**Hand-worked toy excavator kit: fluid power for beginners**

**Who and why**
- For an educational-toy brand that has its kits made under contract. Buyers are parents and school science clubs.
- Children from about 8 build a four-wheeled excavator. They work its boom, stick and bucket by hand through fluid pressure, and must be able to see how the force gets there.

**What it must do**
- Scoop 10 g of rice or beads from the table, at least 200 mm ahead of the front wheels.
- Drop it over the rim of a bowl 75 mm high.
- Turn the cab at least 75 degrees each way.
- Lift with a child's thumb: 12 N in normal play, 20 N at most.
- Hold its pose, loaded, when the child lets go.
- Stay on its wheels with the load at full reach, on a table tilted 5 degrees.

**Size and mass**
- Without the arm, and with the controls drawn out: at most 300 mm long and 160 mm wide.
- At most 350 g, ready to play.

**Use and safety**
- Indoor table use; it gets wet now and then.
- No batteries and no glue. It goes together with small hand tools.
- Toy safety to EN 71-1.

**Volume and cost**
- 20,000 kits a year.
- A cheap product: cost comes before finish.

**Maker**
- A laser-cutting shop for craft kits.
- Tooling money covers only a few small moulds. The child does the assembly, so the shop only picks and packs.

## Design

**What the arm asks of a thumb**

The worst load is the arm stretched out level with 10 g in the bucket. I estimate the boom at 24 g, the stick at 20 g and the bucket at 19 g. About the boom's foot that gives (24 × 70 + 20 × 175 + 29 × 260) g mm × 9.81 = 0.125 N m. The stick needs about 0.05 N m and the bucket 0.01 N m.

**Water between equal syringes**

Clear 5 ml syringes are cheap, already sealed, and show the fluid moving. Each joint gets a pair: a control syringe under the thumb and a working one, the ram, joined by soft PVC tube of 3 mm bore.

Air would avoid spills, but it is too springy. To lift the boom the ram needs 3.4 N plus about 3 N of piston drag, which is 0.53 bar on 121 mm². The 6.4 ml in barrel and tube would shrink by 2.2 ml, or 18 mm of a 41 mm stroke. So it is water.

A control piston of half the area would double the force, but the boom would then need 82 mm of thumb stroke, and a barrel of this length gives 53. The ratio stays 1:1.

**Where the cab and controls stand**

A swivel midway between the axles would be steadiest. The teeth touch the table up to 238 mm ahead of the front wheels with the swivel 14 mm behind the front axle. Moved back 58 mm to the middle, they would reach only 180 mm and miss the 200. The swivel stays forward.

That makes tipping forward the danger. A loose handset for the controls would be comfortable, but three control syringes with their water weigh about 25 g and sit some 130 mm behind the front axle. They balance 25 × 130 / 279 = 11.6 g at the teeth, more than the whole payload. So they are clamped on the rear deck and no ballast is needed.

**Plywood for nearly everything**

Fifty pieces per kit are laser-cut from 2.5 mm plywood, which needs no tooling. Tabs are 0.06 mm larger than their slots, so they grip without glue; screws, pins or neighbouring plates then lock them. Screws entering an edge bite in a 1.5 mm slit cut by the same laser.

The chassis is a box 182 × 106 × 23 mm: deck and bottom plate on four nylon posts, with side rails and cross members. The control barrels pass through an upright plate, and their flanges sit in slots in the deck and the clamp plate. When a control piston bottoms, these slots take the rest of the thumb's push.

**Boom, stick and their rams**

The boom is two bent plates 20 mm deep, 18 mm apart, with limbs of 65 and 100 mm. A 14 N push at the longest lever of 37 mm bends them with about 0.5 N m. Over two sections of 2.5 × 20 mm that is under 2 MPa.

| Joint | Least lever | Ram force at 12 N thumb, or suction | Gives | Needs |
|---|---|---|---|---|
| Boom | 28.8 mm | 12 − 6 = 6 N | 0.17 N m | 0.125 N m |
| Stick | 30 mm | 9 − 3 = 6 N | 0.18 N m | 0.05 N m |
| Bucket | 6.6 mm | 6 N | 0.04 N m | 0.01 N m |

The stick is lifted by drawing its ram in, so suction limits it, however hard the child pulls.

A clip round each barrel would be an extra piece. Instead the tube is pushed over the nozzle and both go through a 5.1 mm hole in a plywood cross plate. This squeezes the tube's wall by 29% (0.47 to 0.33 mm). The barrel pushes on its shoulder; the squeezed tube resists the pull. The cross plates of the boom's and the stick's ram turn on square ends in round holes.

A syringe's own plunger ends in a thumb plate. The rams get moulded polypropylene plungers that snap into the rubber pistons and end in an eye. Their bosses fill different widths, so there are three kinds.

**Turning the bucket through 111 degrees**

A ram acting directly on the bucket would lose its lever over so wide a swing. Two rockers and a link carry the motion round. The ram stands 22 mm above the stick's centre line in an upright plate. At 14 N this plate sees 14 × 14.5 = 203 N mm above its stay, or 17 MPa, so its face grain must run lengthwise, which the model doesn't specify yet. The stay ties it to the stick's tail pin.

**A cab that can't wind up its tubes**

The cab turns on an M3 screw with a wave washer for friction. Two plywood discs lift it 5 mm, because its floor sweeps over deck screw heads 2.4 mm high; one disc would leave 0.1 mm. A second screw clamps the discs to the floor, and its head runs in an arc in the deck that stops the cab at 90 degrees each way.

The left control feeds the boom through the cab, the right one the stick over the roof, and the middle one the bucket over the boom. The tubes are about 200, 175 and 350 mm long, with slack for the swing.

**Wheels, pins and bought parts**

Each 56 mm wheel is a tread ring and two notched discs screwed to a moulded polypropylene hub, which presses on a 2 mm axle. Axles and pins are cut from stainless spring wire, since water gets about. Push-on collars hold them, except for two pins that are pressed into the bucket's ears. Syringes, tube, collars, nylon posts and screws are bought. Only the hub and the three plungers need moulds.

**Building and refilling it**

The child fits posts to the deck, builds the cab and bolts it on, then adds the lower frame, the controls and the wheels. Boom, stick and bucket follow, and the roof goes on last. A cross-head driver, a 2.5 mm key and a 5.5 mm spanner do it all. To refill a line, one pulls a tube off its control nozzle.

**Check against the brief**

- Scooping distance: met, 238 mm against 200, with stick and bucket fully out.
- Bowl rim of 75 mm: met. With the boom up and the stick folded, the bucket clears 84 mm at its lowest point while tipping.
- Cab swing: met, 90 degrees each way against 75.
- 10 g with a 12 N thumb: met by calculation at every joint's least lever; piston drag is to be tested.
- Holding the pose: at full reach the boom loads its ram with 3.4 N, say 4 N, against about 6 N of drag from two pistons. To be tested.
- Tilt of 5 degrees at full reach: I estimate 10, to be tested. About 20 g at full reach tips it, so a greedy scoop will. To prevent that, the bucket must be made smaller.
- Size: met against 300 × 160 mm: at most 259 mm long, with controls drawn out and a corner of the cab turned forward, and 144 mm over the wheels' screw heads.
- Mass: estimated at 260 to 285 g, plus about 21 g of water: at most 306 g against 350. To be weighed.
- No batteries, no glue, hand tools: met.
- Building from about 8 years: not shown. Children must try the 61 screws and the press fits.
- Seeing how the force travels: met, through clear barrels and tubes.
- Getting wet: to be tested. Pins and axles are stainless, but the plywood is bare and the screws are only zinc-plated or blackened. The plywood must be sealed and the screws changed to stainless steel.
- EN 71-1: to be tested. Tooth tips are 1 mm wide, pin ends are chamfered, and wheel screws end inside the wheel.
- Tooling: met, four small moulded parts and no other moulds.
- Volume: 20,000 × 50 is a million plywood pieces a year. Whether the shop has the laser time is still to be worked out.
- Cost: not costed. Laser time, moulds and bought parts must be priced before release.

Weak spots still open: the grip of the rams' nozzles is only estimated and must be pulled wet; if one slips at 15 N, the barrels need clips. The lines must be filled with care, since a little too much water drives the curled bucket's link on to the stick's tip; the instructions must give a fill mark for each. Three similar plungers can also be mixed up, so their moulds must add a mark that the model lacks.

design.py (build123d, millimetres) builds the pieces and their assembly, and ends with product, the parts list, where each made piece names the folder of its shop programs. Its other words: bodies: what moves as one, the first standing still; joins: how the copies of a body hold; joints: a tree, each at 0 in the pose drawn; holds_by: the pair that keeps a setting, or hand, or load; flexible: thin and springy; stops: copies that meet at the end of a range; loops: pins that close a linkage; couples: gears, screws, belts and cables; rolls: how it runs on the floor; cables: drawn only; order: each copy with the way it comes from, and how far; show: about six seconds of the product at work; along: threaded on before the wire is fixed; carries: the load of its use; yearly: how many are made in a year; spec: the ratings, loads, sizes and flows of such a product; drives: what moves each axis; tools: tool points with their payload. Part 1 of 2:

FILE: design.py
"""Wheeled plywood excavator kit, worked by three pairs of water-filled syringes."""
from math import acos, atan2, cos, degrees, hypot, pi, radians, sin, tan

from build123d import *


# Plywood and its joints
T = 2.5  # modelling plywood
GRIP = 0.06  # a mortise is this much smaller than its tab
PLAY = 0.3  # side play of a piece that swings between two others
SHORT_TAB, TAB, LONG_TAB, LEAD_IN = 4.5, 6, 9, 0.4
SLIT_W, SLIT_SPARE = 1.5, 0.3  # a tapping screw enters an edge by a slit, which runs on past its tip
TAPPING_HOLE, WHEEL_HOLE, WHEEL_PILOT, M3_HOLE = 2.2, 2.4, 1.76, 3.2
TRUNNION_W, TRUNNION_HOLE = 3, 4.2  # a square end that turns in a round hole
SCORE_W, SCORE_DEPTH = 0.3, 0.3
CORNER_R = 4

# Pins, collars, posts and screws
PIN_D, PIN_L, AXLE_L, PIN_CHAMFER = 2, 33, 140, 0.3
FOOT_PIN_L, FOOT_PIN_PROUD = 64, 1  # it reaches across the cabin to the left wall
PIN_HOLE, TIGHT_HOLE, PUSH_ON_HOLE = 2.2, 1.9, 1.94  # running and tight in plywood; tight in plastic
COLLAR_D, COLLAR_L = 5, 4
POST_AF, POST_L, CLAMP_POST_L = 5.5, 18, 20
M3, M3_HEAD, M3_POINT = 3, (5.6, 2.4), (2.3, 0.35)  # heads and points: across, high
TAPPING_D, TAPPING_HEAD, TAPPING_POINT = 2, (3.8, 1.66), (0.4, 1.6)
WHEEL_SCREW_D, WHEEL_SCREW_HEAD, WHEEL_SCREW_POINT = 2.2, (4.2, 1.83), (0.4, 1.76)
CAP_HEAD, SOCKET_AF, SOCKET_DEPTH = (5.5, 3), 2.5, 1.6
POST_SCREW_L, SWIVEL_SCREW_L, TAPPING_L, LONG_TAPPING_L, WHEEL_SCREW_L = 10, 18, 7, 10, 6.5
WASHER_D, WASHER_T = 7, 0.5
NUT_H, NUT_HEX_H, NUT_COLLAR_D = 4, 2.4, 5.2

# Syringe, 5 ml; its nozzle is a Luer slip cone to ISO 80369-7
BARREL_D, BORE, BARREL_L = 14, 12.4, 63
NOZZLE_TIP_D, NOZZLE_L, NOZZLE_BORE, LUER_TAPER = 4, 8.5, 2, 0.06
NOZZLE_ROOT_D = NOZZLE_TIP_D + LUER_TAPER * NOZZLE_L
NOZZLE_CHAMFER = 0.5  # its tip starts in the tube's bore
SHOULDER_D, END_WALL, CONE = 6.5, 1.2, 1.2
FLANGE_L, FLANGE_W, FLANGE_END, FLANGE_T = 25, 16, 8, 2
BEAD = 0.25  # a ring in the barrel's mouth keeps the piston in
PISTON_L, PISTON_SQUEEZE, PISTON_LIP, PISTON_WAIST = 7, 0.04, 1.2, 0.5  # its lips are drawn as the barrel has squeezed them
KNOB = [(0, 3), (3.2, 3), (3.2, 5), (2, 5), (2, PISTON_L)]  # the piston snaps over this end of the plunger
STEM_W, STEM_T, NECK_W, NECK_L, NECK_RAMP, THUMB_D, THUMB_T = 11, 1.2, 8, 12, 4, 15, 1.2
CONTROL_PLUNGER_L, RAM_PLUNGER_L, LINK_PLUNGER_L = 84, 69, 76  # from the piston's tip
EYE_R, EYE_WALL, EYE_FREE, EYE_LEAD_IN = 4, 1.4, 6, 0.5  # the rams' plungers end in an eye with a boss
STEM_DRAFT = 0.75
TICK_PITCH = 200 / (pi * BORE**2 / 4)  # 0.2 ml
TICKS, TICK_START, TICK_ARCS = 26, -115, (36, 70)
TUBE_D, TUBE_BORE, WATER_D = 4.1, 3, 1.8  # infusion tube of soft PVC, the size for a Luer nozzle
CUFF_WALL, CUFF_TAPER = 0.47, 1.5  # where the tube is stretched over a nozzle
NOZZLE_HOLE = 5.1  # it squeezes the tube's wall on to the nozzle by 29%, and by 12% if all sizes stray the loose way

# Wheels
WHEEL_D, WHEEL_BORE, TRACK = 56, 31, 140  # track: over the outer faces
LUGS, NOTCH_W, NOTCH_DEPTH = 25, 3.4, 1.2
TREAD_W, TREAD_L, TREAD_SLANT = 2, 2.4, 25
RING_SCREW_R, HUB_SCREW_R, SPOKE_W = 20, 12.5, 2.4
HUB_D, HUB_BOSS_D, HUB_BOSS_H, DRAFT = 30, 8, 7, 1
HUB_WALL, HUB_DEPTH, HUB_POST_D, HUB_PILOT = 2, 5.5, 4.4, 1.55
HUB_STUB_D, HUB_STUB_L, HUB_SEAT = 5.5, 4.5, 5.8
WHEEL_TURN = (88, 14)  # rear, front

# Chassis; x runs forward from the rear axle
WHEELBASE, OVERHANG, DECK_W = 144, 19, 101
AXLE_Z = WHEEL_D / 2
CHASSIS_L, RAIL_H = WHEELBASE + 2 * OVERHANG, POST_L + 2 * T
DECK_Z = AXLE_Z + RAIL_H / 2
POST_INSET, POST_Y = 21, 39.5
CHASSIS_POSTS = [(x, y) for x in (POST_INSET, WHEELBASE - POST_INSET) for y in (-POST_Y, POST_Y)]
MEMBER_OUT, MEMBER_TAB_Y, MEMBER_TAB_Z = 10, 30, 5.5
BOTTOM_WINDOW = (152, 66)  # the swivel's nut is set through this
MEMBER_X = (-MEMBER_OUT, WHEELBASE + MEMBER_OUT)

# Clamp for the control syringes
CLAMP_X, CLAMP_L, CLAMP_W, CLAMP_POST_Y = -3, 32, 102, 45.5
CLAMP_POSTS = [(CLAMP_X, -CLAMP_POST_Y), (CLAMP_X, CLAMP_POST_Y)]
CONTROL_PITCH = 31.5
# Each line holds just so much that its control piston bottoms as the joint ends its travel, and the clamp takes what the thumb adds.
# So the middle syringe feeds the bucket, the right one the stick, and the plunger of the left one, which holds least, stands 14.5 further in than the right one's
CONTROL_Y = (CONTROL_PITCH, -CONTROL_PITCH, 0)  # boom, stick, bucket
CONTROL_FILL = (26.5, 41, 27)  # piston from the barrel's end
CONTROL_Z = DECK_Z + CLAMP_POST_L / 2
FLANGE_X, FLANGE_SLOT = -14, (FLANGE_T + PLAY, 12)
UPRIGHT_X, UPRIGHT_W, SEAT_D = 8, 84, BARREL_D + PLAY
RIB_Y, RIB_TAB_X, RIB_REAR, RIB_TOE, RIB_FOOT_H = 18.5, -5.5, -11, 24, 4.5

# Swivel and cab; x runs forward from the swivel, heights count from the cab's floor
SWIVEL_X, SWIVEL_ANGLE, SWING = 130, 7.5, 90
DISC_D, STOP_R, DRIVER_HOLE = 58, 23, 6
CAB_Z = DECK_Z + 3 * T
CAB_L, CAB_W, CAB_H, FLOOR_W = 67, 66, 47, 73
STEP_X, STEP_H, STEP_RADII = 2.5, 27, (8, 5, 7)
SCREEN_X, SCREEN_H = 25, 17  # top and foot of the sloping front
WINDOW_AT, WINDOW = (6, 27), (28, 18)
STRIP_L = 15  # the roof's tie strip over all three walls
WALL_TAB_X, MIDDLE_SCREW_X, ROOF_FRONT = 22, 10, 23
ROOF_TAB_X = (STRIP_L - CAB_L) / 2
BOOM_BAY = POST_L + 2 * T + 1
WALL_Y = ((T - CAB_W) / 2, 1.5 * T + BOOM_BAY - CAB_W / 2, (CAB_W - T) / 2)  # right, middle, left
CABIN_Y, CABIN_W = (WALL_Y[1] + WALL_Y[2]) / 2, WALL_Y[2] - WALL_Y[1] - T
ARM_Y = (WALL_Y[0] + WALL_Y[1]) / 2
SHELF_L, SHELF_TAB_X = 25, (ROOF_TAB_X, -15)
SHELF_TOP = CAB_H - T - POST_L
BOOM_FOOT, BOOM_RAM_FOOT = (-3.5, 40.5), (26.5, 18.5)
TUBE_WELL_X, TUBE_WELL_W = (-17, 28.5), 8  # the boom's tube dips through the floor as its ram stands up
HANGER_L = 6  # the boom's nozzle plate hangs in the middle wall by a longer end while the cab is built

# Boom; its lower limb runs along x from the foot, its upper limb from the knee
BOOM_ANGLE, KNEE_ANGLE = 51.3, 35
LOWER_L, UPPER_L, ARM_DEPTH, KNEE_R = 65, 100, 20, 15
LOWER_POST, UPPER_POST = 27, 71.5
KNEE_LUG, KNEE_LUG_R = (-1, 10), 6
RAM_PIN, RAM_LUG_L, RAM_LUG_DROP, RAM_LUG_R = (38, -13), 18, 17.5, 2
NOZZLE_BAR_W, NOZZLE_BOSS_R = 9, 7
NOZZLE_BAR_DROP = 8  # the stick's nozzle plate reaches down between the boom plates

# Stick; x runs forward from its pivot
STICK_ANGLE, STICK_L, TAIL_L, TAPER_X, TIP_R = -30.6, 104, 37.5, 55, 7
STICK_GAP = POST_L - 2 * T - 1
WEB_X, WEB_TAB_X = 40.5, 9.5
WEB_L = 29
MAST_X, MAST_H, MAST_R = -19, 22, 8.5  # the upright plate that holds the bucket's ram
MAST_FOOT, STAY_TOP, STAY_TOE, STAY_Y = 9.5, 7.5, 7, 2.25
STAY_EYE_R, MAST_TILT = 4, 2  # the plate is square to the middle of the ram's swing, which is 1.7 degrees each way
SHOULDER_GAP = 0.2  # room for the barrel's shoulder to rock on that plate

# Bucket linkage
ROCKER_X, ROCKER_L, ROCKER_RADII, ROCKER_WAIST_R = 83, 21.5, (4.5, 7), 20
LINK_L = 31
LINK_BAR_W, LINK_EYE_HOLE, LINK_NECK_Y, LINK_SLOT_X = 4.5, 5.4, 1, 5
LINK_PROUD = 1  # its square ends stand out of the rockers, so that these can't be sprung off them
EAR_GAP = STICK_GAP + 2 * T + 2 * PLAY
EAR_L, EAR_RADII, EAR_WAIST_R, EAR_SPAN, EAR_TAB_Y = 20, (4.5, 5.5), 10, (-1, 21.5), (4, 16.5)
EAR_TAB_L = 7.5  # the tabs reach into the bucket, where a pin locks each pair

# Bucket; x runs along its mouth from the pivot, y into its depth
BUCKET_ANGLE, BUCKET_GAP = -27, 37
MOUTH_Y, HEEL, CROWN, BROW, TOE_X = -1.5, (8.5, 17.5), (38.5, 38), (69.5, 15), 72.5
BACK_X, BACK_TOP, BACK_TAB_Y, BACK_SCREW_Y = 12, 22.5, 6.5, 15.5
SHELL_CENTRE, SHELL_R, SHELL_ANGLES, SHELL_L = (38.8, 6), 27, (120, 68), 25
LIP_TAB, LIP_ANGLE, LIP_ABOVE, LIP_BELOW, LIP_SCREW = (65, 14.5), -77, 12, 24, 8.5
TEETH, TOOTH_L, TOOTH_TIP = 8, 4, 1


def polar(length, angle, start=(0, 0)):
    return start[0] + length * cos(radians(angle)), start[1] + length * sin(radians(angle))


def bearing(a, b):
    return degrees(atan2(b[1] - a[1], b[0] - a[0]))


def span(a, b):
    return hypot(b[0] - a[0], b[1] - a[1])


def apex(a, from_a, b, from_b):
    """The point at these distances from a and b, to the left of the way from a to b."""
    base = span(a, b)
    return polar(from_a, bearing(a, b) + degrees(acos((from_a**2 + base**2 - from_b**2) / (2 * from_a * base))), a)


def flat(frame, point=(0, 0)):
    """A point of a frame, in the plane that the frame lies in."""
    at = (frame * Pos(*point)).position
    return at.X, at.Y


def aimed(at, angle):
    return Pos(*at) * Rot(0, 0, angle)


KNEE = aimed((LOWER_L, 0), -KNEE_ANGLE)
BOOM_POSTS = [(LOWER_POST, 0), flat(KNEE, (UPPER_POST, 0))]
BACK = aimed((BACK_X + T / 2, 0), 90)
SHELLS = [aimed(polar(SHELL_R, angle, SHELL_CENTRE), angle - 90) for angle in SHELL_ANGLES]
LIP = aimed(LIP_TAB, LIP_ANGLE)
BUCKET_SCREWS = [flat(BACK, (BACK_SCREW_Y, 0)), flat(LIP, (LIP_SCREW, 0))]
BUCKET_KEYS = [(BACK_X + T + PIN_D / 2, y) for y in EAR_TAB_Y]
WALL_SCREWS = list(zip((0, MIDDLE_SCREW_X, 0), WALL_Y))
STOP_SCREW = (-STOP_R, 0)
UP = (Align.CENTER, Align.CENTER, Align.MIN)


def holes(places, d):
    with Locations(*places):
        Circle(d / 2, mode=Mode.SUBTRACT)


def mortises(places, length, angle=0):
    with Locations(*places):
        Rectangle(length - GRIP, T - GRIP, rotation=angle, mode=Mode.SUBTRACT)


def tabs(places, length, heading, reach=T):
    """Tabs with a lead-in, which stand on an edge at these places and point along the heading."""
    half = length / 2
    with Locations(*[aimed(at, heading) for at in places]):
        Polygon((0, -half), (reach - LEAD_IN, -half), (reach, LEAD_IN - half), (reach, half - LEAD_IN), (reach - LEAD_IN, half), (0, half), align=None)


def side_tabs(places, gap, length=TAB):
    """Tabs at these x on both edges of a plate that spans a gap along y."""
    for side in (-1, 1):
        tabs([(x, side * gap / 2) for x in places], length, side * 90)


def slits(places, screw_length=TAPPING_L):
    """Slits for screws, along y, in the edges at these places."""
    with Locations(*places):
        Rectangle(SLIT_W, 2 * (screw_length - T + SLIT_SPARE), mode=Mode.SUBTRACT)


def trunnions(x, gap, proud=(0, 0)):
    """A bar across a gap, whose square ends reach through the plate on the right and on the left, and so far beyond."""
    with Locations((x, 0)):
        Rectangle(TRUNNION_W, gap)
    for side, beyond in zip((-1, 1), proud):
        tabs([(x, side * gap / 2)], TRUNNION_W, side * 90, T + beyond)


def corners(sketch, *places):
    return [sketch.vertices().sort_by_distance((*place, 0))[0] for place in places]


def clamp_openings():
    """What deck and clamp plate have in common."""
    holes(CLAMP_POSTS, M3_HOLE)
    mortises([(UPRIGHT_X, y) for y in CONTROL_Y], LONG_TAB, 90)
    mortises([(RIB_TAB_X, -RIB_Y), (RIB_TAB_X, RIB_Y)], TAB)
    with Locations(*[(FLANGE_X, y) for y in CONTROL_Y]):
        Rectangle(*FLANGE_SLOT, mode=Mode.SUBTRACT)


# Chassis


def swivel_slot():
    """The stop screw's head runs in this arc, so that the tubes can't be wound up"""
    half = SWING - degrees(PLAY / STOP_R)
    with BuildSketch() as slot:
        with BuildLine():
            path = CenterArc((0, 0), STOP_R, 180 - half, 2 * half)
        SlotArc(path, CAP_HEAD[0] + 2 * PLAY)
    return slot.sketch


def make_deck():
    slot = swivel_slot()
    with BuildPart() as deck:
        with BuildSketch():
            with Locations((WHEELBASE / 2, 0)):
                Rectangle(CHASSIS_L, DECK_W)
            holes([*CHASSIS_POSTS, (SWIVEL_X, 0)], M3_HOLE)
            clamp_openings()
            with Locations((SWIVEL_X, 0)):
                add(slot, mode=Mode.SUBTRACT)
        extrude(amount=T)
    return deck.part


def make_bottom_plate():
    with BuildPart() as plate:
        with BuildSketch():
            with Locations((WHEELBASE / 2, 0)):
                Rectangle(CHASSIS_L, DECK_W)
                RectangleRounded(*BOTTOM_WINDOW, CORNER_R, mode=Mode.SUBTRACT)
            holes(CHASSIS_POSTS, M3_HOLE)
            mortises([(x, y) for x in MEMBER_X for y in (-MEMBER_TAB_Y, MEMBER_TAB_Y)], LONG_TAB, 90)
        extrude(amount=T)
    return plate.part


def make_side_rail():
    with BuildPart() as rail:
        with BuildSketch() as outline:
            with Locations((WHEELBASE / 2, 0)):
                Rectangle(CHASSIS_L, RAIL_H)
            fillet(outline.vertices().group_by(Axis.Y)[0], CORNER_R)
            holes([(0, 0), (WHEELBASE, 0)], PIN_HOLE)
            holes([(x, 0) for x in MEMBER_X], TAPPING_HOLE)
            mortises([(x, z) for x in MEMBER_X for z in (-MEMBER_TAB_Z, MEMBER_TAB_Z)], SHORT_TAB, 90)
        extrude(amount=T)
    return rail.part


def make_cross_member():
    with BuildPart() as member:
        with BuildSketch():
            Rectangle(POST_L, DECK_W)
            side_tabs((-MEMBER_TAB_Z, MEMBER_TAB_Z), DECK_W, SHORT_TAB)
            tabs([(POST_L / 2, -MEMBER_TAB_Y), (POST_L / 2, MEMBER_TAB_Y)], LONG_TAB, 0)
            slits([(0, -DECK_W / 2), (0, DECK_W / 2)], LONG_TAPPING_L)
        extrude(amount=T)
    return member.part


def make_clamp_plate():
    with BuildPart() as plate:
        with BuildSketch():
            with Locations((CLAMP_X, 0)):
                RectangleRounded(CLAMP_L, CLAMP_W, CORNER_R)
            clamp_openings()
        extrude(amount=T)
    return plate.part


def make_clamp_upright():
    with BuildPart() as upright:
        with BuildSketch():
            Rectangle(UPRIGHT_W, CLAMP_POST_L)
            side_tabs(CONTROL_Y, CLAMP_POST_L, LONG_TAB)
            holes([(y, 0) for y in CONTROL_Y], SEAT_D)
            with Locations((-RIB_Y, -CLAMP_POST_L / 2), (RIB_Y, -CLAMP_POST_L / 2)):
                Rectangle(T + PLAY, 2 * RIB_FOOT_H, mode=Mode.SUBTRACT)  # bridges the ribs' feet
        extrude(amount=T)
    return upright.part


def make_clamp_rib():
    front = UPRIGHT_X - T / 2
    with BuildPart() as rib:
        with BuildSketch():
            Polygon((RIB_REAR, 0), (RIB_TOE, 0), (RIB_TOE, RIB_FOOT_H), (front, RIB_FOOT_H), (front, CLAMP_POST_L), (RIB_REAR, CLAMP_POST_L), align=None)
            tabs([(RIB_TAB_X, 0)], TAB, -90)
            tabs([(RIB_TAB_X, CLAMP_POST_L)], TAB, 90)
        extrude(amount=T)
    return rib.part


# Wheels

RING_SCREWS = [polar(RING_SCREW_R, 120 * k) for k in range(3)]
HUB_SCREWS = [polar(HUB_SCREW_R, 90 * k) for k in range(4)]


def make_tread_ring():
    with BuildPart() as ring:
        with BuildSketch():
            Circle(WHEEL_D / 2)
            holes([(0, 0)], WHEEL_BORE)
            holes(RING_SCREWS, WHEEL_HOLE)
        extrude(amount=T)
        with BuildSketch(Plane.XY.offset(T)):  # the tread's grooves
            with PolarLocations(WHEEL_D / 2, LUGS):
                SlotCenterToCenter(2 * TREAD_L, TREAD_W + SCORE_W, rotation=TREAD_SLANT)
                SlotCenterToCenter(2 * TREAD_L, TREAD_W - SCORE_W, rotation=TREAD_SLANT, mode=Mode.SUBTRACT)
        extrude(amount=-SCORE_DEPTH, mode=Mode.SUBTRACT)
    return ring.part


def make_wheel_disc():
    """A wheel has two, back to back; the notches start at a quarter pitch, so that they then alternate."""
    with BuildPart() as disc:
        with BuildSketch():
            Circle(WHEEL_D / 2)
            with PolarLocations(WHEEL_D / 2, LUGS, 90 / LUGS):
                Rectangle(2 * NOTCH_DEPTH, NOTCH_W, mode=Mode.SUBTRACT)
            holes([(0, 0)], HUB_BOSS_D + PLAY)
            holes(HUB_SCREWS, TAPPING_HOLE)
            holes(RING_SCREWS, WHEEL_PILOT)
        extrude(amount=T)
        with BuildSketch(Plane.XY.offset(T)):  # the spokes' grooves
            with PolarLocations(HUB_SCREW_R / 2, 4):
                Rectangle(HUB_SCREW_R, SPOKE_W + SCORE_W)
                Rectangle(HUB_SCREW_R, SPOKE_W - SCORE_W, mode=Mode.SUBTRACT)
        extrude(amount=-SCORE_DEPTH, mode=Mode.SUBTRACT)
    return disc.part


def make_hub():
    """The face on z = 0 lies against the inner wheel disc; the boss stands through both. The axle's seat has a lead-in at each end."""
    lean = tan(radians(DRAFT)) * HUB_DEPTH
    rim, boss, stub, seat, mouth = HUB_D / 2, HUB_BOSS_D / 2, HUB_STUB_D / 2, PUSH_ON_HOLE / 2, PIN_D / 2 + PIN_CHAMFER
    with BuildPart() as hub:
        with BuildSketch(Plane.XZ) as section:
            Polygon((seat, -HUB_SEAT / 2), (mouth, -HUB_STUB_L), (stub - lean, -HUB_STUB_L), (stub, -HUB_WALL), (rim - HUB_WALL - lean, -HUB_WALL),
                    (rim - HUB_WALL, -HUB_DEPTH), (rim - lean, -HUB_DEPTH), (rim, 0), (boss, 0), (boss - lean * HUB_BOSS_H / HUB_DEPTH, HUB_BOSS_H), (mouth + lean, HUB_BOSS_H),
                    (mouth, HUB_SEAT / 2 + PIN_CHAMFER), (seat, HUB_SEAT / 2), align=None)
            fillet(corners(section, (stub, -HUB_WALL), (rim - HUB_WALL, -HUB_WALL)), HUB_WALL / 3)
        revolve(axis=Axis.Z)
        with Locations(*[(*at, -HUB_DEPTH) for at in HUB_SCREWS]):
            Cone(HUB_POST_D / 2 - lean, HUB_POST_D / 2, HUB_DEPTH, align=UP)
            Cone(HUB_PILOT / 2 - lean / 1.5, HUB_PILOT / 2 + lean / 1.5, HUB_DEPTH, align=UP, mode=Mode.SUBTRACT)
    return hub.part


def steel_rod(length):
    with BuildPart() as rod:
        Cylinder(PIN_D / 2, length)
        chamfer(rod.edges().filter_by(GeomType.CIRCLE), PIN_CHAMFER)
    return rod.part


def make_axle():
    return steel_rod(AXLE_L)


def make_pivot_pin():
    return steel_rod(PIN_L)


def make_foot_pin():
    return steel_rod(FOOT_PIN_L)


# Swivel and cab


def make_swivel_disc():
    with BuildPart() as disc:
        with BuildSketch():
            Circle(DISC_D / 2)
            holes([(0, 0), STOP_SCREW], M3_HOLE)
            holes([WALL_SCREWS[1]], DRIVER_HOLE)  # the way to the middle wall's screw
            with Locations((0, ARM_Y + TUBE_WELL_W / 2)):  # a flat leaves room under the boom's tube
                Rectangle(DISC_D, DISC_D / 2, align=(Align.CENTER, Align.MAX), mode=Mode.SUBTRACT)
        extrude(amount=T)
    return disc.part


def make_cab_floor():
    rear, front = TUBE_WELL_X
    with BuildPart() as floor:
        with BuildSketch():
            RectangleRounded(CAB_L, FLOOR_W, CORNER_R)
            holes([(0, 0), STOP_SCREW], M3_HOLE)
            holes(WALL_SCREWS, TAPPING_HOLE)
            mortises([(x, y) for x in (-WALL_TAB_X, WALL_TAB_X) for y in WALL_Y], LONG_TAB)
            with Locations(((rear + front) / 2, ARM_Y)):
                SlotOverall(front - rear, TUBE_WELL_W, mode=Mode.SUBTRACT)
        extrude(amount=T)
    return floor.part


def wall_joints():
    """Every cab wall stands in the floor and carries the roof's tie strip."""
    with Locations((ROOF_TAB_X, CAB_H - T / 2)):
        Rectangle(STRIP_L, T, mode=Mode.SUBTRACT)
    tabs([(ROOF_TAB_X, CAB_H - T)], TAB, 90)
    tabs([(-WALL_TAB_X, 0), (WALL_TAB_X, 0)], LONG_TAB, -90)


def boom_bearings():
    holes([BOOM_FOOT], PIN_HOLE)
    holes([BOOM_RAM_FOOT], TRUNNION_HOLE)


def cabin_outline(sketch):
    Polygon((-CAB_L / 2, 0), (CAB_L / 2, 0), (CAB_L / 2, SCREEN_H), (SCREEN_X, CAB_H), (-CAB_L / 2, CAB_H), align=None)
    fillet(corners(sketch, (CAB_L / 2, SCREEN_H), (SCREEN_X, CAB_H)), CORNER_R / 2)
    wall_joints()
    mortises([(x, SHELF_TOP - T / 2) for x in SHELF_TAB_X], TAB)


def make_right_wall():
    step = [(CAB_L / 2, STEP_H), (STEP_X, STEP_H), (STEP_X, CAB_H)]
    with BuildPart() as wall:
        with BuildSketch() as outline:
            Polygon((-CAB_L / 2, 0), (CAB_L / 2, 0), *step, (-CAB_L / 2, CAB_H), align=None)
            for corner, radius in zip(step, STEP_RADII):
                fillet(corners(outline, corner), radius)
            wall_joints()
            slits([(0, 0)])
            boom_bearings()
        extrude(amount=T)
    return wall.part


def make_middle_wall():
    with BuildPart() as wall:
        with BuildSketch() as outline:
            cabin_outline(outline)
            boom_bearings()
            slits([(MIDDLE_SCREW_X, 0)], LONG_TAPPING_L)
        extrude(amount=T)
    return wall.part


def make_left_wall():
    with BuildPart() as wall:
        with BuildSketch() as outline:
            cabin_outline(outline)
            slits([(0, 0)], LONG_TAPPING_L)
            with Locations(WINDOW_AT):
                RectangleRounded(*WINDOW, CORNER_R, mode=Mode.SUBTRACT)
        extrude(amount=T)
    return wall.part


def make_cab_shelf():
    with BuildPart() as shelf:
        with BuildSketch():
            with Locations(((SHELF_L - CAB_L) / 2, 0)):
                Rectangle(SHELF_L, CABIN_W)
            side_tabs(SHELF_TAB_X, CABIN_W)
            holes([(ROOF_TAB_X, 0)], M3_HOLE)
        extrude(amount=T)
    return shelf.part


def make_cab_roof():
    with BuildPart() as roof:
        with BuildSketch():
            with Locations((ROOF_TAB_X, 0)):
                RectangleRounded(STRIP_L, FLOOR_W, CORNER_R / 2)
            with Locations((ROOF_TAB_X, CABIN_Y)):
                Rectangle(ROOF_FRONT - ROOF_TAB_X, CABIN_W - PLAY, align=(Align.MIN, Align.CENTER))
            mortises([(ROOF_TAB_X, y) for y in WALL_Y], TAB)
            holes([(ROOF_TAB_X, CABIN_Y)], M3_HOLE)
        extrude(amount=T)
    return roof.part


# Boom and stick


def make_boom_plate():
    with BuildPart() as plate:
        with BuildSketch() as outline:
            with Locations((LOWER_L / 2, 0)):
                SlotCenterToCenter(LOWER_L, ARM_DEPTH)
            with Locations(KNEE * Pos(UPPER_L / 2, 0)):
                SlotCenterToCenter(UPPER_L, ARM_DEPTH)
            fillet(corners(outline, polar(ARM_DEPTH / 2, -90 - KNEE_ANGLE / 2, (LOWER_L, 0))), KNEE_R)
            with Locations(KNEE * Pos(*KNEE_LUG)):
                Circle(KNEE_LUG_R)
            with Locations(KNEE * Pos(RAM_PIN[0], 0)):
                Rectangle(RAM_LUG_L, RAM_LUG_DROP, align=(Align.CENTER, Align.MAX))
            lug = [flat(KNEE, (RAM_PIN[0] + side * RAM_LUG_L / 2, -drop)) for side in (-1, 1) for drop in (ARM_DEPTH / 2, RAM_LUG_DROP)]
            fillet(corners(outline, *lug), RAM_LUG_R)
            holes([(0, 0), flat(KNEE, RAM_PIN), flat(KNEE, (UPPER_L, 0))], PIN_HOLE)
            holes([flat(KNEE, KNEE_LUG)], TRUNNION_HOLE)
            holes(BOOM_POSTS, M3_HOLE)
        extrude(amount=T)
    return plate.part


def make_boom_nozzle_plate():
    with BuildPart() as plate:
        with BuildSketch():
            Rectangle(NOZZLE_BAR_W, BOOM_BAY - 2 * PLAY)
            Circle(NOZZLE_BOSS_R)
            trunnions(0, BOOM_BAY, (0, HANGER_L))
            holes([(0, 0)], NOZZLE_HOLE)
        extrude(amount=T)
    return plate.part


def make_stick_nozzle_plate():
    with BuildPart() as plate:
        with BuildSketch():
            with Locations((-NOZZLE_BAR_DROP, 0)):
                Rectangle(NOZZLE_BAR_DROP + NOZZLE_BAR_W / 2, POST_L - 2 * PLAY, align=(Align.MIN, Align.CENTER))
            trunnions(0, POST_L)
            holes([(0, 0)], NOZZLE_HOLE)
        extrude(amount=T)
    return plate.part


def make_bucket_nozzle_plate():
    with BuildPart() as plate:
        with BuildSketch():
            with Locations((-MAST_FOOT, 0)):
                Rectangle(MAST_FOOT + MAST_H, STICK_GAP - 2 * PLAY, align=(Align.MIN, Align.CENTER))
            with Locations((MAST_H, 0)):
                Circle(MAST_R)
            trunnions(0, STICK_GAP)
            holes([(MAST_H, 0)], NOZZLE_HOLE)
            with Locations((-TRUNNION_W / 2, -STAY_Y)):  # straddles the stay
                Rectangle(MAST_FOOT, T - GRIP, align=(Align.MAX, Align.CENTER), mode=Mode.SUBTRACT)
        extrude(amount=T)
    return plate.part


def make_mast_stay():
    """It fixes the bucket's nozzle plate to the tail pin. The ram rocks in that plate, on its own axis, so its nozzle isn't bent"""
    eye = polar(TAIL_L + MAST_X, 180 + MAST_TILT)
    with BuildPart() as stay:
        with BuildSketch():
            Polygon(eye, (-STAY_TOE, -MAST_FOOT), (STAY_TOE, -MAST_FOOT), (STAY_TOE, STAY_TOP), (-STAY_TOE, STAY_TOP), polar(STAY_EYE_R, 110, eye), align=None)
            with Locations(eye):
                Circle(STAY_EYE_R)
            holes([eye], PIN_HOLE)
            with Locations((0, -TRUNNION_W / 2)):
                Rectangle(T - GRIP, MAST_H, align=(Align.CENTER, Align.MIN), mode=Mode.SUBTRACT)
        extrude(amount=T)
    return stay.part


def make_stick_plate():
    half = ARM_DEPTH / 2
    with BuildPart() as plate:
        with BuildSketch():
            with BuildLine():
                Polyline((-TAIL_L, -half), (TAPER_X, -half), (STICK_L, -TIP_R))
                ThreePointArc((STICK_L, -TIP_R), (STICK_L + TIP_R, 0), (STICK_L, TIP_R))
                Polyline((STICK_L, TIP_R), (TAPER_X, half), (-TAIL_L, half))
                ThreePointArc((-TAIL_L, half), (-TAIL_L - half, 0), (-TAIL_L, -half))
            make_face()
            holes([(x, 0) for x in (-TAIL_L, 0, ROCKER_X, STICK_L)], PIN_HOLE)
            holes([(MAST_X, 0)], TRUNNION_HOLE)
            holes([(WEB_X, 0)], TAPPING_HOLE)
            mortises([(WEB_X - WEB_TAB_X, 0), (WEB_X + WEB_TAB_X, 0)], TAB)
        extrude(amount=T)
    return plate.part


def make_stick_web():
    with BuildPart() as web:
        with BuildSketch():
            Rectangle(WEB_L, STICK_GAP)
            side_tabs((-WEB_TAB_X, WEB_TAB_X), STICK_GAP)
            slits([(0, -STICK_GAP / 2), (0, STICK_GAP / 2)])
        extrude(amount=T)
    return web.part


# Bucket and its linkage


def make_rocker():
    """Both are pressed on their pin, which turns in the stick: so they stay parallel, with the link between them."""
    small, big = ROCKER_RADII
    eye = (ROCKER_L, 0)
    waist = apex((0, 0), small + ROCKER_WAIST_R, eye, big + ROCKER_WAIST_R)
    a, b = polar(small, bearing((0, 0), waist)), polar(big, bearing(eye, waist), eye)
    a_below, b_below = (a[0], -a[1]), (b[0], -b[1])
    with BuildPart() as rocker:
        with BuildSketch():
            with BuildLine():
                ThreePointArc(a_below, (-small, 0), a)
                RadiusArc(a, b, -ROCKER_WAIST_R)
                ThreePointArc(b, (ROCKER_L + big, 0), b_below)
                RadiusArc(b_below, a_below, -ROCKER_WAIST_R)
            make_face()
            holes([(0, 0)], TIGHT_HOLE)
            holes([eye], TRUNNION_HOLE)
        extrude(amount=T)
    return rocker.part


def make_link():
    """The rear bar is open to one side, so that the plunger's eye slides on to it."""
    half = EAR_GAP / 2 - PLAY
    with BuildPart() as link:
        with BuildSketch():
            Polygon((0, half), (0, LINK_NECK_Y), (LINK_SLOT_X, LINK_NECK_Y), (LINK_SLOT_X, -half), (LINK_L, -half), (LINK_L, half), align=None)
            Rectangle(LINK_BAR_W, 2 * half)
            trunnions(0, EAR_GAP, (LINK_PROUD, LINK_PROUD))
            trunnions(LINK_L, EAR_GAP)
        extrude(amount=T)
    return link.part


def make_bucket_ear():
    small, big = EAR_RADII
    eye = (0, EAR_L)
    waist = apex((0, 0), small + EAR_WAIST_R, eye, big + EAR_WAIST_R)
    top, bottom = (0, EAR_L + big), (0, -small)
    a, b = polar(big, bearing(eye, waist), eye), polar(small, bearing((0, 0), waist))
    low, high = ((BACK_X, y) for y in EAR_SPAN)
    with BuildPart() as ear:
        with BuildSketch():
            with BuildLine():
                TangentArc(top, a, tangent=(-1, 0))
                RadiusArc(a, b, EAR_WAIST_R)
                TangentArc(bottom, b, tangent=(-1, 0))
                TangentArc(bottom, low, tangent=(1, 0))
                Line(low, high)
                TangentArc(top, high, tangent=(1, 0))
            make_face()
            tabs([(BACK_X, y) for y in EAR_TAB_Y], TAB, 0, EAR_TAB_L)
            holes([(0, 0)], PIN_HOLE)
            holes(BUCKET_KEYS, TIGHT_HOLE)
            holes([eye], TRUNNION_HOLE)
        extrude(amount=T)
    return ear.part


def make_bucket_side():
    with BuildPart() as side:
        with BuildSketch():
            with BuildLine():
                Polyline(HEEL, (HEEL[0], MOUTH_Y), (TOE_X, MOUTH_Y), BROW)
                ThreePointArc(BROW, CROWN, HEEL)
            make_face()
            mortises([BACK * Pos(BACK_TAB_Y, 0), *SHELLS, LIP], TAB)
            holes(BUCKET_SCREWS, TAPPING_HOLE)
        extrude(amount=T)
    return side.part


def make_bucket_back():
    with BuildPart() as back:
        with BuildSketch():
            with Locations((MOUTH_Y, 0)):
                Rectangle(BACK_TOP - MOUTH_Y, BUCKET_GAP, align=(Align.MIN, Align.CENTER))
            side_tabs([BACK_TAB_Y], BUCKET_GAP)
            slits([(BACK_SCREW_Y, -BUCKET_GAP / 2), (BACK_SCREW_Y, BUCKET_GAP / 2)])
            mortises([(x, side * (EAR_GAP + T) / 2) for x in EAR_TAB_Y for side in (-1, 1)], TAB)
        extrude(amount=T)
    return back.part


def make_bucket_shell():
    with BuildPart() as shell:
        with BuildSketch():
            Rectangle(SHELL_L, BUCKET_GAP)
            side_tabs([0], BUCKET_GAP)
        extrude(amount=T)
    return shell.part


def make_bucket_lip():
    root, pitch = LIP_BELOW - TOOTH_L, BUCKET_GAP / TEETH
    with BuildPart() as lip:
        with BuildSketch():
            with Locations((-LIP_ABOVE, 0)):
                Rectangle(LIP_ABOVE + root, BUCKET_GAP, align=(Align.MIN, Align.CENTER))
            with Locations((root, 0)), GridLocations(0, pitch, 1, TEETH):
                Polygon((0, -pitch / 2), (TOOTH_L, -TOOTH_TIP / 2), (TOOTH_L, TOOTH_TIP / 2), (0, pitch / 2), align=None)
            side_tabs([0], BUCKET_GAP)
            slits([(LIP_SCREW, -BUCKET_GAP / 2), (LIP_SCREW, BUCKET_GAP / 2)])
        extrude(amount=T)
    return lip.part


# The rams' plungers, which take the syringes' pistons


def plunger_head(draft):
    """Half the section of the knob and of the disc behind the piston."""
    disc, slope = BORE / 2 - 2 * BEAD, tan(radians(draft))
    (_, nose), (knob, _), *neck = KNOB
    back = PISTON_L + STEM_T
    return Polygon((0, nose), (knob, nose + slope * knob), *neck, (disc, PISTON_L + slope * disc), (disc, back), (0, back + slope * disc), align=None)


def plunger_rib(end):
    """One of the stem's two crossed ribs, which narrows toward its end."""
    side = [(STEM_W / 2, PISTON_L + STEM_T / 2), (STEM_W / 2, end - NECK_L - NECK_RAMP), (NECK_W / 2, end - NECK_L), (NECK_W / 2, end)]
    return Polygon(*side, *[(-x, z) for x, z in side[::-1]], align=None)


def eyed_plunger(length, hole, reach):
    """The eye lies along y; its boss reaches so far to the left and to the right, and keeps the ram in the middle of the arm"""
    slope, root, boss = tan(radians(STEM_DRAFT)), STEM_T / 2, hole / 2 + EYE_WALL
    edge, rib_end, free = root - slope * STEM_W / 2, length - (hole + EYE_WALL) / 2, length - EYE_FREE
    with BuildPart() as plunger:
        with BuildSketch() as cross:  # the rib along y, with its draft and its rounded roots
            Polygon((root, 0), (edge, STEM_W / 2), (-edge, STEM_W / 2), (-root, 0), (-edge, -STEM_W / 2), (edge, -STEM_W / 2), align=None)
            Rectangle(NECK_W, STEM_T)
            fillet(cross.vertices().sort_by_distance((0, 0, 0))[:4], STEM_T / 4)
        extrude(amount=rib_end)
        with BuildSketch(Plane.YZ):  # it runs into the boss, and slopes away where there is none
            plunger_rib(length)
            for side, far in zip((-1, 1), reach):
                if far < NECK_W / 2:
                    Polygon((0, length), (0, free + root), (side * STEM_W, free + root - STEM_W), (side * STEM_W, length), align=None, mode=Mode.SUBTRACT)
        extrude(amount=STEM_T, both=True, mode=Mode.INTERSECT)
        with BuildSketch(Plane.XZ):
            plunger_head(STEM_DRAFT)
        revolve(axis=Axis.Z)
        with BuildSketch(Plane.XZ):
            plunger_rib(length)
            with Locations((0, length)):
                Circle(EYE_R)
            holes([(0, length)], hole + EYE_WALL)
        extrude(amount=root, both=True)
        with BuildSketch(Plane.XY.offset(length)):  # the boss, with a lead-in at each end
            ends = []
            for side, far in zip((-1, 1), reach):
                lead, bore = min(EYE_LEAD_IN, far / 2), hole / 2 + slope * far
                ends.append([(bore, side * (far - lead)), (bore + lead, side * far), (boss - slope * far, side * far)])
            Polygon((hole / 2, 0), *ends[0], (boss, 0), *ends[1][::-1], align=None)
        revolve(axis=Axis((0, 0, length), (0, 1, 0)))
    return plunger.part


def make_boom_plunger():
    """Its boss fills the room between the boom's lugs."""
    return eyed_plunger(RAM_PLUNGER_L, PIN_HOLE, (POST_L / 2 - PLAY, POST_L / 2 - PLAY))


def make_ram_plunger():
    """For the stick: its boss lies between the left plate and the mast's stay."""
    return eyed_plunger(RAM_PLUNGER_L, PIN_HOLE, (STICK_GAP / 2 - PLAY, STAY_Y - T / 2 - PLAY))


def make_link_plunger():
    """For the bucket: its boss lies on the link's rear bar, between the link's neck and the right rocker."""
    return eyed_plunger(LINK_PLUNGER_L, LINK_EYE_HOLE, (LINK_NECK_Y - PLAY, EAR_GAP / 2 - PLAY))


# Bought parts


def make_barrel():
    """The shoulder lies on z = 0, the nozzle below it; the flange's ears point along x."""
    outer, inner, mouth = BARREL_D / 2, BORE / 2, BARREL_L - FLANGE_T
    ear = [(FLANGE_END / 2, -FLANGE_W / 2), (FLANGE_L / 2, -FLANGE_END / 2), (FLANGE_L / 2, FLANGE_END / 2), (FLANGE_END / 2, FLANGE_W / 2)]
    with BuildPart() as barrel:
        with BuildSketch(Plane.XY.offset(mouth)) as flange:
            Polygon(*ear, *[(-x, -y) for x, y in ear], align=None)
            fillet(flange.vertices(), FLANGE_END / 2)
            Circle(inner, mode=Mode.SUBTRACT)
        extrude(amount=FLANGE_T)
        with BuildSketch(Plane.XZ) as wall:
            Polygon((NOZZLE_BORE / 2, -NOZZLE_L), (NOZZLE_TIP_D / 2, -NOZZLE_L), (NOZZLE_ROOT_D / 2, 0), (SHOULDER_D / 2, 0), (outer, CONE), (outer, BARREL_L),
                    (inner, BARREL_L), (inner - BEAD, BARREL_L - FLANGE_T / 2), (inner, mouth), (inner, END_WALL + CONE), (NOZZLE_BORE / 2, END_WALL), align=None)
            chamfer(corners(wall, (NOZZLE_TIP_D / 2, -NOZZLE_L)), NOZZLE_CHAMFER)
        revolve(axis=Axis.Z)
        for every, arc in zip((1, 5), TICK_ARCS):  # the graduation: 0.2 ml, and whole millilitres
            with BuildSketch(Plane.XZ.rotated((0, 0, TICK_START))):
                with Locations(*[(outer, END_WALL + CONE + k * TICK_PITCH) for k in range(0, TICKS, every)]):
                    Rectangle(SCORE_DEPTH, SCORE_W)
            revolve(axis=Axis.Z, revolution_arc=arc, mode=Mode.SUBTRACT)
    return barrel.part


def make_tube_end():
    """The end of a tube, pushed over a nozzle up to the shoulder. On a ram it goes into the plate's hole with the nozzle, as its bush."""
    tip, root = NOZZLE_TIP_D / 2, NOZZLE_ROOT_D / 2
    with BuildPart() as end:
        with BuildSketch(Plane.XZ):
            Polygon((TUBE_BORE / 2, -CUFF_TAPER), (TUBE_D / 2, -CUFF_TAPER), (tip + CUFF_WALL, 0), (root + CUFF_WALL, NOZZLE_L),
                    (root - GRIP / 2, NOZZLE_L), (tip - GRIP / 2, 0), align=None)
        revolve(axis=Axis.Z)
    return end.part


def make_piston():
    lip = (BORE + PISTON_SQUEEZE) / 2
    waist, front, rear = lip - PISTON_WAIST, CONE + PISTON_LIP, PISTON_L - PISTON_LIP
    with BuildPart() as piston:
        with BuildSketch(Plane.XZ):
            Polygon((0, 0), (NOZZLE_BORE / 2, 0), (lip, CONE), (lip, front), (waist, front + PISTON_WAIST), (waist, rear - PISTON_WAIST),
                    (lip, rear), (lip, PISTON_L), *KNOB[::-1], align=None)
        revolve(axis=Axis.Z)
    return piston.part


def make_control_plunger():
    with BuildPart() as plunger:
        with BuildSketch(Plane.XZ):
            plunger_head(0)
        revolve(axis=Axis.Z)
        with BuildSketch(Plane.XZ, Plane.YZ):
            plunger_rib(CONTROL_PLUNGER_L)
        extrude(amount=STEM_T / 2, both=True)
        with Locations((0, 0, CONTROL_PLUNGER_L - THUMB_T)):
            Cylinder(THUMB_D / 2, THUMB_T, align=UP)
    return plunger.part


def make_collar():
    with BuildPart() as collar:
        Cylinder(COLLAR_D / 2, COLLAR_L, align=UP)
        Hole(PUSH_ON_HOLE / 2)
        chamfer(collar.edges().filter_by(GeomType.CIRCLE), PIN_CHAMFER)
    return collar.part


def hexagon_post(length):
    with BuildPart() as post:
        with BuildSketch():
            RegularPolygon(POST_AF / 2, 6, major_radius=False)
            holes([(0, 0)], M3)
        extrude(amount=length)
    return post.part


def make_post():
    return hexagon_post(POST_L)


def make_clamp_post():
    return hexagon_post(CLAMP_POST_L)


def pan_screw(d, length, head, tip):
    """A pan head with a cross recess on z = 0; the shank points down."""
    (head_d, head_h), (tip_d, tip_h) = head, tip
    with BuildPart() as screw:
        with BuildSketch(Plane.XZ) as profile:
            Polygon((0, -length), (tip_d / 2, -length), (d / 2, tip_h - length), (d / 2, 0), (head_d / 2, 0), (head_d / 2, head_h), (0, head_h), align=None)
            fillet(corners(profile, (head_d / 2, head_h)), 0.55 * head_h)
        revolve(axis=Axis.Z)
        with BuildSketch(Plane.XZ, Plane.YZ):
            Polygon((-d / 6, 0.35 * head_h), (d / 6, 0.35 * head_h), (d / 2, head_h), (-d / 2, head_h), align=None)
        extrude(amount=d / 9, both=True, mode=Mode.SUBTRACT)
    return screw.part


def make_post_screw():
    return pan_screw(M3, POST_SCREW_L, M3_HEAD, M3_POINT)


def make_swivel_screw():  # one is the swivel's pivot; the other clamps the discs to the floor, and its head is the stop
    (head_d, head_h), (tip_d, tip_h) = CAP_HEAD, M3_POINT
    with BuildPart() as screw:
        with BuildSketch(Plane.XZ) as profile:
            Polygon((0, -SWIVEL_SCREW_L), (tip_d / 2, -SWIVEL_SCREW_L), (M3 / 2, tip_h - SWIVEL_SCREW_L), (M3 / 2, 0), (head_d / 2, 0), (head_d / 2, head_h), (0, head_h), align=None)
            chamfer(corners(profile, (head_d / 2, head_h)), PIN_CHAMFER)
        revolve(axis=Axis.Z)
        with BuildSketch(Plane.XY.offset(head_h)):
            RegularPolygon(SOCKET_AF / 2, 6, major_radius=False)
        extrude(amount=-SOCKET_DEPTH, mode=Mode.SUBTRACT)
    return screw.part


def make_tapping_screw():
    return pan_screw(TAPPING_D, TAPPING_L, TAPPING_HEAD, TAPPING_POINT)


def make_long_tapping_screw():
    return pan_screw(TAPPING_D, LONG_TAPPING_L, TAPPING_HEAD, TAPPING_POINT)


def make_wheel_screw():
    return pan_screw(WHEEL_SCREW_D, WHEEL_SCREW_L, WHEEL_SCREW_HEAD, WHEEL_SCREW_POINT)


def make_washer():
    with BuildPart() as washer:
        Cylinder(WASHER_D / 2, WASHER_T, align=UP)
        Hole(M3_HOLE / 2)
    return washer.part


def make_lock_nut():
    with BuildPart() as nut:
        with BuildSketch():
            RegularPolygon(POST_AF / 2, 6, major_radius=False)
        extrude(amount=NUT_HEX_H)
        Cylinder(NUT_COLLAR_D / 2, NUT_H, align=UP)
        Hole(M3 / 2)
    return nut.part


# Frames. In the arm's plane x points forward, y up and z to the machine's right.

UPRIGHT, FLIP = Rot(90, 0, 0), Rot(180, 0, 0)
CAB = Pos(SWIVEL_X, 0, CAB_Z) * Rot(0, 0, SWIVEL_ANGLE)
ARM = CAB * Pos(0, ARM_Y, 0) * UPRIGHT

BOOM = aimed(BOOM_FOOT, BOOM_ANGLE)
STICK = aimed(flat(BOOM * KNEE, (UPPER_L, 0)), STICK_ANGLE)
BUCKET = aimed(flat(STICK, (STICK_L, 0)), BUCKET_ANGLE)
ROCKER_FOOT, EAR_EYE = flat(STICK, (ROCKER_X, 0)), flat(BUCKET, (0, EAR_L))
ROCKER_EYE = apex(ROCKER_FOOT, ROCKER_L, EAR_EYE, LINK_L)
ROCKER = aimed(ROCKER_FOOT, bearing(ROCKER_FOOT, ROCKER_EYE))
LINK = aimed(ROCKER_EYE, bearing(ROCKER_EYE, EAR_EYE))

MAST = STICK * aimed((MAST_X, 0), -MAST_TILT)

# The three rams (boom, stick, bucket): foot, eye, the barrel's shoulder from the foot, and the plunger's length
RAM_FEET = (BOOM_RAM_FOOT, flat(BOOM * KNEE, KNEE_LUG), flat(MAST, (0, MAST_H)))
RAM_EYES = (flat(BOOM * KNEE, RAM_PIN), flat(STICK, (-TAIL_L, 0)), ROCKER_EYE)
RAM_SHOULDERS = (T / 2, T / 2, T / 2 + SHOULDER_GAP)
RAM_PLUNGERS = (RAM_PLUNGER_L, RAM_PLUNGER_L, LINK_PLUNGER_L)
RAMS = [aimed(foot, bearing(foot, eye)) for foot, eye in zip(RAM_FEET, RAM_EYES)]
RAM_FILL = [span(foot, eye) - shoulder - END_WALL - length for foot, eye, shoulder, length in zip(RAM_FEET, RAM_EYES, RAM_SHOULDERS, RAM_PLUNGERS)]

ALONG_X = Rot(0, 90, 0) * Rot(0, 0, 90)  # a syringe's axis along x, its ears along y
SYRINGES = [Pos(FLANGE_X - FLANGE_T / 2 + BARREL_L, y, CONTROL_Z) * Rot(0, -90, 0) for y in CONTROL_Y]
SYRINGES += [ARM * ram * Pos(shoulder, 0) * ALONG_X for ram, shoulder in zip(RAMS, RAM_SHOULDERS)]
BARREL_TURN = (180, 180, 0, 160, 170, 90)
PISTONS = [syringe * Pos(0, 0, END_WALL + fill) for syringe, fill in zip(SYRINGES, [*CONTROL_FILL, *RAM_FILL])]

# Pins: boom ram, stick, tail, rocker, bucket; and the width that the collars close on
PINS = [RAM_EYES[0], flat(STICK), RAM_EYES[1], ROCKER_FOOT, flat(BUCKET)]
PIN_WIDTHS = [POST_L + 2 * T, POST_L + 2 * T, STICK_GAP + 2 * T, EAR_GAP + 2 * T, EAR_GAP + 2 * T]

AXLES = [Pos(x, 0, AXLE_Z) * UPRIGHT * Rot(0, 0, turn) for x, turn in zip((0, WHEELBASE), WHEEL_TURN)]


def both_faces(frame, width):
    """The right and the left outer face of something this wide, z pointing outward."""
    return [frame * Pos(0, 0, width / 2), frame * FLIP * Pos(0, 0, width / 2)]


def pair(frame, gap):
    """A right and a left plate with this gap between them."""
    return [frame * Pos(0, 0, gap / 2), frame * Pos(0, 0, -gap / 2 - T)]


def across(frame):
    """A plate that lies across the arm, along the frame's x."""
    return ARM * frame * Rot(-90, 0, 0) * Pos(0, 0, -T / 2)

def crosswise(x, z):
    """A plate that stands across the chassis."""
    return Pos(x - T / 2, 0, z) * Rot(0, 0, 90) * UPRIGHT


WHEELS = [face for axle in AXLES for face in both_faces(axle, TRACK)]

if __name__ == "__main__":
    post, clamp_post, collar, pin = make_post(), make_clamp_post(), make_collar(), make_pivot_pin()
    post_screw, tapping_screw, long_screw, wheel_screw = make_post_screw(), make_tapping_screw(), make_long_tapping_screw(), make_wheel_screw()
    rail, member, rib, axle, swivel_disc = make_side_rail(), make_cross_member(), make_clamp_rib(), make_axle(), make_swivel_disc()
    tread_ring, wheel_disc, hub = make_tread_ring(), make_wheel_disc(), make_hub()
    boom_plate, stick_plate, rocker = make_boom_plate(), make_stick_plate(), make_rocker()
    ear, side, shell = make_bucket_ear(), make_bucket_side(), make_bucket_shell()
    barrel, piston, control_plunger = make_barrel(), make_piston(), make_control_plunger()
    tube_end, washer, swivel_screw, lock_nut = make_tube_end(), make_washer(), make_swivel_screw(), make_lock_nut()
    under_deck = Pos(SWIVEL_X, 0, DECK_Z - T) * FLIP
    assembly = Compound(children=[
        Pos(0, 0, DECK_Z - T) * make_deck(),  # Deck-1
        Pos(0, 0, DECK_Z - RAIL_H) * make_bottom_plate(),  # Bottom plate-1
        *[place * rail for place in pair(Pos(0, 0, AXLE_Z) * UPRIGHT, DECK_W)],  # Side rail
        *[crosswise(x, AXLE_Z) * Rot(0, 0, -90) * member for x in MEMBER_X],  # Cross member
        Pos(0, 0, DECK_Z + CLAMP_POST_L) * make_clamp_plate(),  # Clamp plate-1
        crosswise(UPRIGHT_X, CONTROL_Z) * make_clamp_upright(),  # Clamp upright-1
        *[Pos(0, y + T / 2, DECK_Z) * UPRIGHT * rib for y in (-RIB_Y, RIB_Y)],  # Clamp rib
        *[place * axle for place in AXLES],  # Axle
        *[wheel * Pos(0, 0, -T) * tread_ring for wheel in WHEELS],  # Tread ring
        *[face * wheel_disc for wheel in WHEELS for face in both_faces(wheel * Pos(0, 0, -2 * T), 0)],  # Wheel disc
        *[wheel * Pos(0, 0, -3 * T) * hub for wheel in WHEELS],  # Hub
        *[CAB * Pos(0, 0, -k * T) * swivel_disc for k in (2, 3)],  # Swivel disc
        CAB * Pos(0, 0, -T) * make_cab_floor(),  # Cab floor-1
        CAB * Pos(0, WALL_Y[0] + T / 2, 0) * UPRIGHT * make_right_wall(),  # Right wall-1
        CAB * Pos(0, WALL_Y[1] + T / 2, 0) * UPRIGHT * make_middle_wall(),  # Middle wall-1
        CAB * Pos(0, WALL_Y[2] + T / 2, 0) * UPRIGHT * make_left_wall(),  # Left wall-1
        CAB * Pos(0, CABIN_Y, SHELF_TOP - T) * make_cab_shelf(),  # Cab shelf-1
        CAB * Pos(0, 0, CAB_H - T) * make_cab_roof(),  # Cab roof-1
        *[place * boom_plate for place in pair(ARM * BOOM, POST_L)],  # Boom plate
        *[place * stick_plate for place in pair(ARM * STICK, STICK_GAP)],  # Stick plate
        across(STICK * Pos(WEB_X, 0)) * make_stick_web(),  # Stick web-1
        across(RAMS[0] * Rot(0, 0, 90)) * make_boom_nozzle_plate(),  # Boom nozzle plate-1
        across(RAMS[1] * Rot(0, 0, 90)) * make_stick_nozzle_plate(),  # Stick nozzle plate-1
        across(MAST * Rot(0, 0, 90)) * make_bucket_nozzle_plate(),  # Bucket nozzle plate-1
        ARM * MAST * Pos(0, 0, STAY_Y - T / 2) * make_mast_stay(),  # Mast stay-1
        *[place * rocker for place in pair(ARM * ROCKER, EAR_GAP)],  # Rocker
        across(LINK) * make_link(),  # Link-1
        *[place * ear for place in pair(ARM * BUCKET, EAR_GAP)],  # Bucket ear
        *[place * side for place in pair(ARM * BUCKET, BUCKET_GAP)],  # Bucket side
        across(BUCKET * BACK) * make_bucket_back(),  # Bucket back-1
        *[across(BUCKET * place) * shell for place in SHELLS],  # Bucket shell
        across(BUCKET * LIP) * make_bucket_lip(),  # Bucket lip-1
        *[place * Rot(0, 0, turn) * barrel for place, turn in zip(SYRINGES, BARREL_TURN)],  # Barrel
        *[place * Pos(0, 0, -NOZZLE_L) * tube_end for place in SYRINGES],  # Tube end
        *[place * piston for place in PISTONS],  # Piston
        *[place * control_plunger for place in PISTONS[:3]],  # Control plunger
        PISTONS[3] * make_boom_plunger(),  # Boom plunger-1
        PISTONS[4] * make_ram_plunger(),  # Ram plunger-1
        PISTONS[5] * make_link_plunger(),  # Link plunger-1
        ARM * Pos(*BOOM_FOOT, BOOM_BAY / 2 + T + FOOT_PIN_PROUD - FOOT_PIN_L / 2) * make_foot_pin(),  # Foot pin-1
        *[ARM * Pos(*at) * pin for at in PINS],  # Pivot pin
        *[ARM * BUCKET * Pos(*at) * pin for at in BUCKET_KEYS],  # Pivot pin
        *[face * collar for at, width in zip(PINS, PIN_WIDTHS) for face in both_faces(ARM * Pos(*at), width)],  # Collar
        *[face * collar for place in AXLES for face in both_faces(place, DECK_W + 2 * T + 2 * PLAY)],  # Collar
        ARM * Pos(*BOOM_FOOT, -BOOM_BAY / 2 - T) * FLIP * collar,  # Collar-15
        *[Pos(*at, DECK_Z - T - POST_L) * post for at in CHASSIS_POSTS],  # Post
        CAB * Pos(ROOF_TAB_X, CABIN_Y, SHELF_TOP) * post,  # Post-5
        *[ARM * BOOM * Pos(*at, -POST_L / 2) * post for at in BOOM_POSTS],  # Post
        *[Pos(*at, DECK_Z) * clamp_post for at in CLAMP_POSTS],  # Clamp post
        *[Pos(*at, DECK_Z) * post_screw for at in CHASSIS_POSTS],  # Post screw
        *[Pos(*at, DECK_Z - RAIL_H) * FLIP * post_screw for at in CHASSIS_POSTS],  # Post screw
        *[Pos(*at, DECK_Z - T) * FLIP * post_screw for at in CLAMP_POSTS],  # Post screw
        *[Pos(*at, DECK_Z + CLAMP_POST_L + T) * post_screw for at in CLAMP_POSTS],  # Post screw
        CAB * Pos(ROOF_TAB_X, CABIN_Y, SHELF_TOP - T) * FLIP * post_screw,  # Post screw-13
        CAB * Pos(ROOF_TAB_X, CABIN_Y, CAB_H) * post_screw,  # Post screw-14
        *[face * post_screw for at in BOOM_POSTS for face in both_faces(ARM * BOOM * Pos(*at), POST_L + 2 * T)],  # Post screw
        *[wheel * Pos(*at) * wheel_screw for wheel in WHEELS for at in RING_SCREWS],  # Wheel screw
        CAB * Pos(*WALL_SCREWS[0], -T) * FLIP * tapping_screw,  # Tapping screw-1
        *[face * tapping_screw for face in both_faces(ARM * STICK * Pos(WEB_X, 0), STICK_GAP + 2 * T)],  # Tapping screw
        *[face * tapping_screw for at in BUCKET_SCREWS for face in both_faces(ARM * BUCKET * Pos(*at), BUCKET_GAP + 2 * T)],  # Tapping screw
        *[wheel * Pos(*at, -T) * long_screw for wheel in WHEELS for at in HUB_SCREWS],  # Long tapping screw
        *[face * long_screw for x in MEMBER_X for face in both_faces(Pos(x, 0, AXLE_Z) * UPRIGHT, DECK_W + 2 * T)],  # Long tapping screw
        *[CAB * Pos(*at, -T) * FLIP * long_screw for at in WALL_SCREWS[1:]],  # Long tapping screw
        CAB * Pos(0, 0, WASHER_T) * swivel_screw,  # Swivel screw-1
        CAB * washer,  # Washer-1
        under_deck * washer,  # Washer-2
        under_deck * Pos(0, 0, WASHER_T) * washer,  # Wave washer-1
        under_deck * Pos(0, 0, 2 * WASHER_T) * lock_nut,  # Lock nut-1
        CAB * Pos(*STOP_SCREW, -3 * T) * FLIP * swivel_screw,  # Swivel screw-2
        CAB * Pos(*STOP_SCREW) * washer,  # Washer-3
        CAB * Pos(*STOP_SCREW, WASHER_T) * lock_nut,  # Lock nut-2
    ])


def named(piece, *numbers):
    return [f"{piece}-{n}" for n in numbers]


def point(frame, at=(0, 0, 0)):
    return list((frame * Pos(*at)).position)


def way(frame, vector):
    return list((frame * Pos(*vector)).position - frame.position)


def hinge(name, on, moves, at, **more):
    return {"name": name, "type": "hinge", "on": on, "moves": moves, "at": point(ARM, at), "axis": RIGHT, **more}


def slide(name, on, moves, syringe, travel):
    return {"name": name, "type": "slide", "on": on, "moves": moves, "at": point(SYRINGES[syringe]), "axis": way(SYRINGES[syringe], (0, 0, 1)), "range": travel}


def put(copies, source=None, travel=15):
    step = {"put": [copies] if isinstance(copies, str) else copies}
    return {**step, "from": source, "travel": travel} if source else step


def nozzle(body, syringe, sense):
    return [body, point(SYRINGES[syringe], (0, 0, -NOZZLE_L - CUFF_TAPER)), way(SYRINGES[syringe], (0, 0, sense))]


def piston_tip(body, syringe, sense):
    return [body, point(PISTONS[syringe]), way(PISTONS[syringe], (0, 0, sense))]


def beside_arm(body, at, heading):
    return [body, point(ARM, at), way(ARM, heading)]


def tube_step(n):
    return put(f"Tube end-{n}", way(SYRINGES[n - 1], (0, 0, -1)))


def ram_steps(k):
    """Ram k gets its plunger and its tube on the bench."""
    barrel, piston, plunger = UNITS[k + 3]
    return {"group": f"{AXES[k]} ram", "steps": [put([barrel, piston]), put(plunger, outward(k), 65), tube_step(k + 4)]}


def outward(k):
    return way(SYRINGES[k + 3], (0, 0, 1))


def of_wheel(piece, count, n):
    """Wheel n's copies of a piece that each wheel has so many of."""
    return named(piece, *range(count * (n - 1) + 1, count * n + 1))


def wheel_steps(n):
    """Wheel n is screwed together on its hub."""
    out = way(WHEELS[n - 1], (0, 0, 1))
    return {"group": f"wheel {n}", "steps": [
        put(f"Hub-{n}"), put(f"Wheel disc-{2 * n}", out), put(f"Wheel disc-{2 * n - 1}", out), put(of_wheel("Long tapping screw", 4, n), out),
        put(f"Tread ring-{n}", out), put(of_wheel("Wheel screw", 3, n), out)]}


def wheel_set(a):
    """The copies that turn with axle a."""
    counts = {"Tread ring": 1, "Wheel disc": 2, "Hub": 1, "Wheel screw": 3, "Long tapping screw": 4}
    return [f"Axle-{a}", *named("Collar", 2 * a + 9, 2 * a + 10),
            *[copy for n in (2 * a - 1, 2 * a) for piece, count in counts.items() for copy in of_wheel(piece, count, n)]]


def pinned(n):
    """Pivot pin n and its two collars."""
    return [f"Pivot pin-{n}", *named("Collar", 2 * n - 1, 2 * n)]


def pin_steps(n):
    shaft, right, left = pinned(n)
    return [put(shaft, RIGHT, 45), put(right, RIGHT), put(left, LEFT)]


RIGHT, LEFT, ABOVE, BELOW = way(ARM, (0, 0, 1)), way(ARM, (0, 0, -1)), [0, 0, 1], [0, 0, -1]
NEAR, FAR = [0, -1, 0], [0, 1, 0]
PLYWOOD = ["Deck", "Bottom plate", "Side rail", "Cross member", "Clamp plate", "Clamp upright", "Clamp rib", "Tread ring", "Wheel disc",
           "Swivel disc", "Cab floor", "Right wall", "Middle wall", "Left wall", "Cab shelf", "Cab roof", "Boom plate", "Stick plate", "Stick web",
           "Boom nozzle plate", "Stick nozzle plate", "Bucket nozzle plate", "Mast stay", "Rocker", "Link",
           "Bucket ear", "Bucket side", "Bucket back", "Bucket shell", "Bucket lip"]
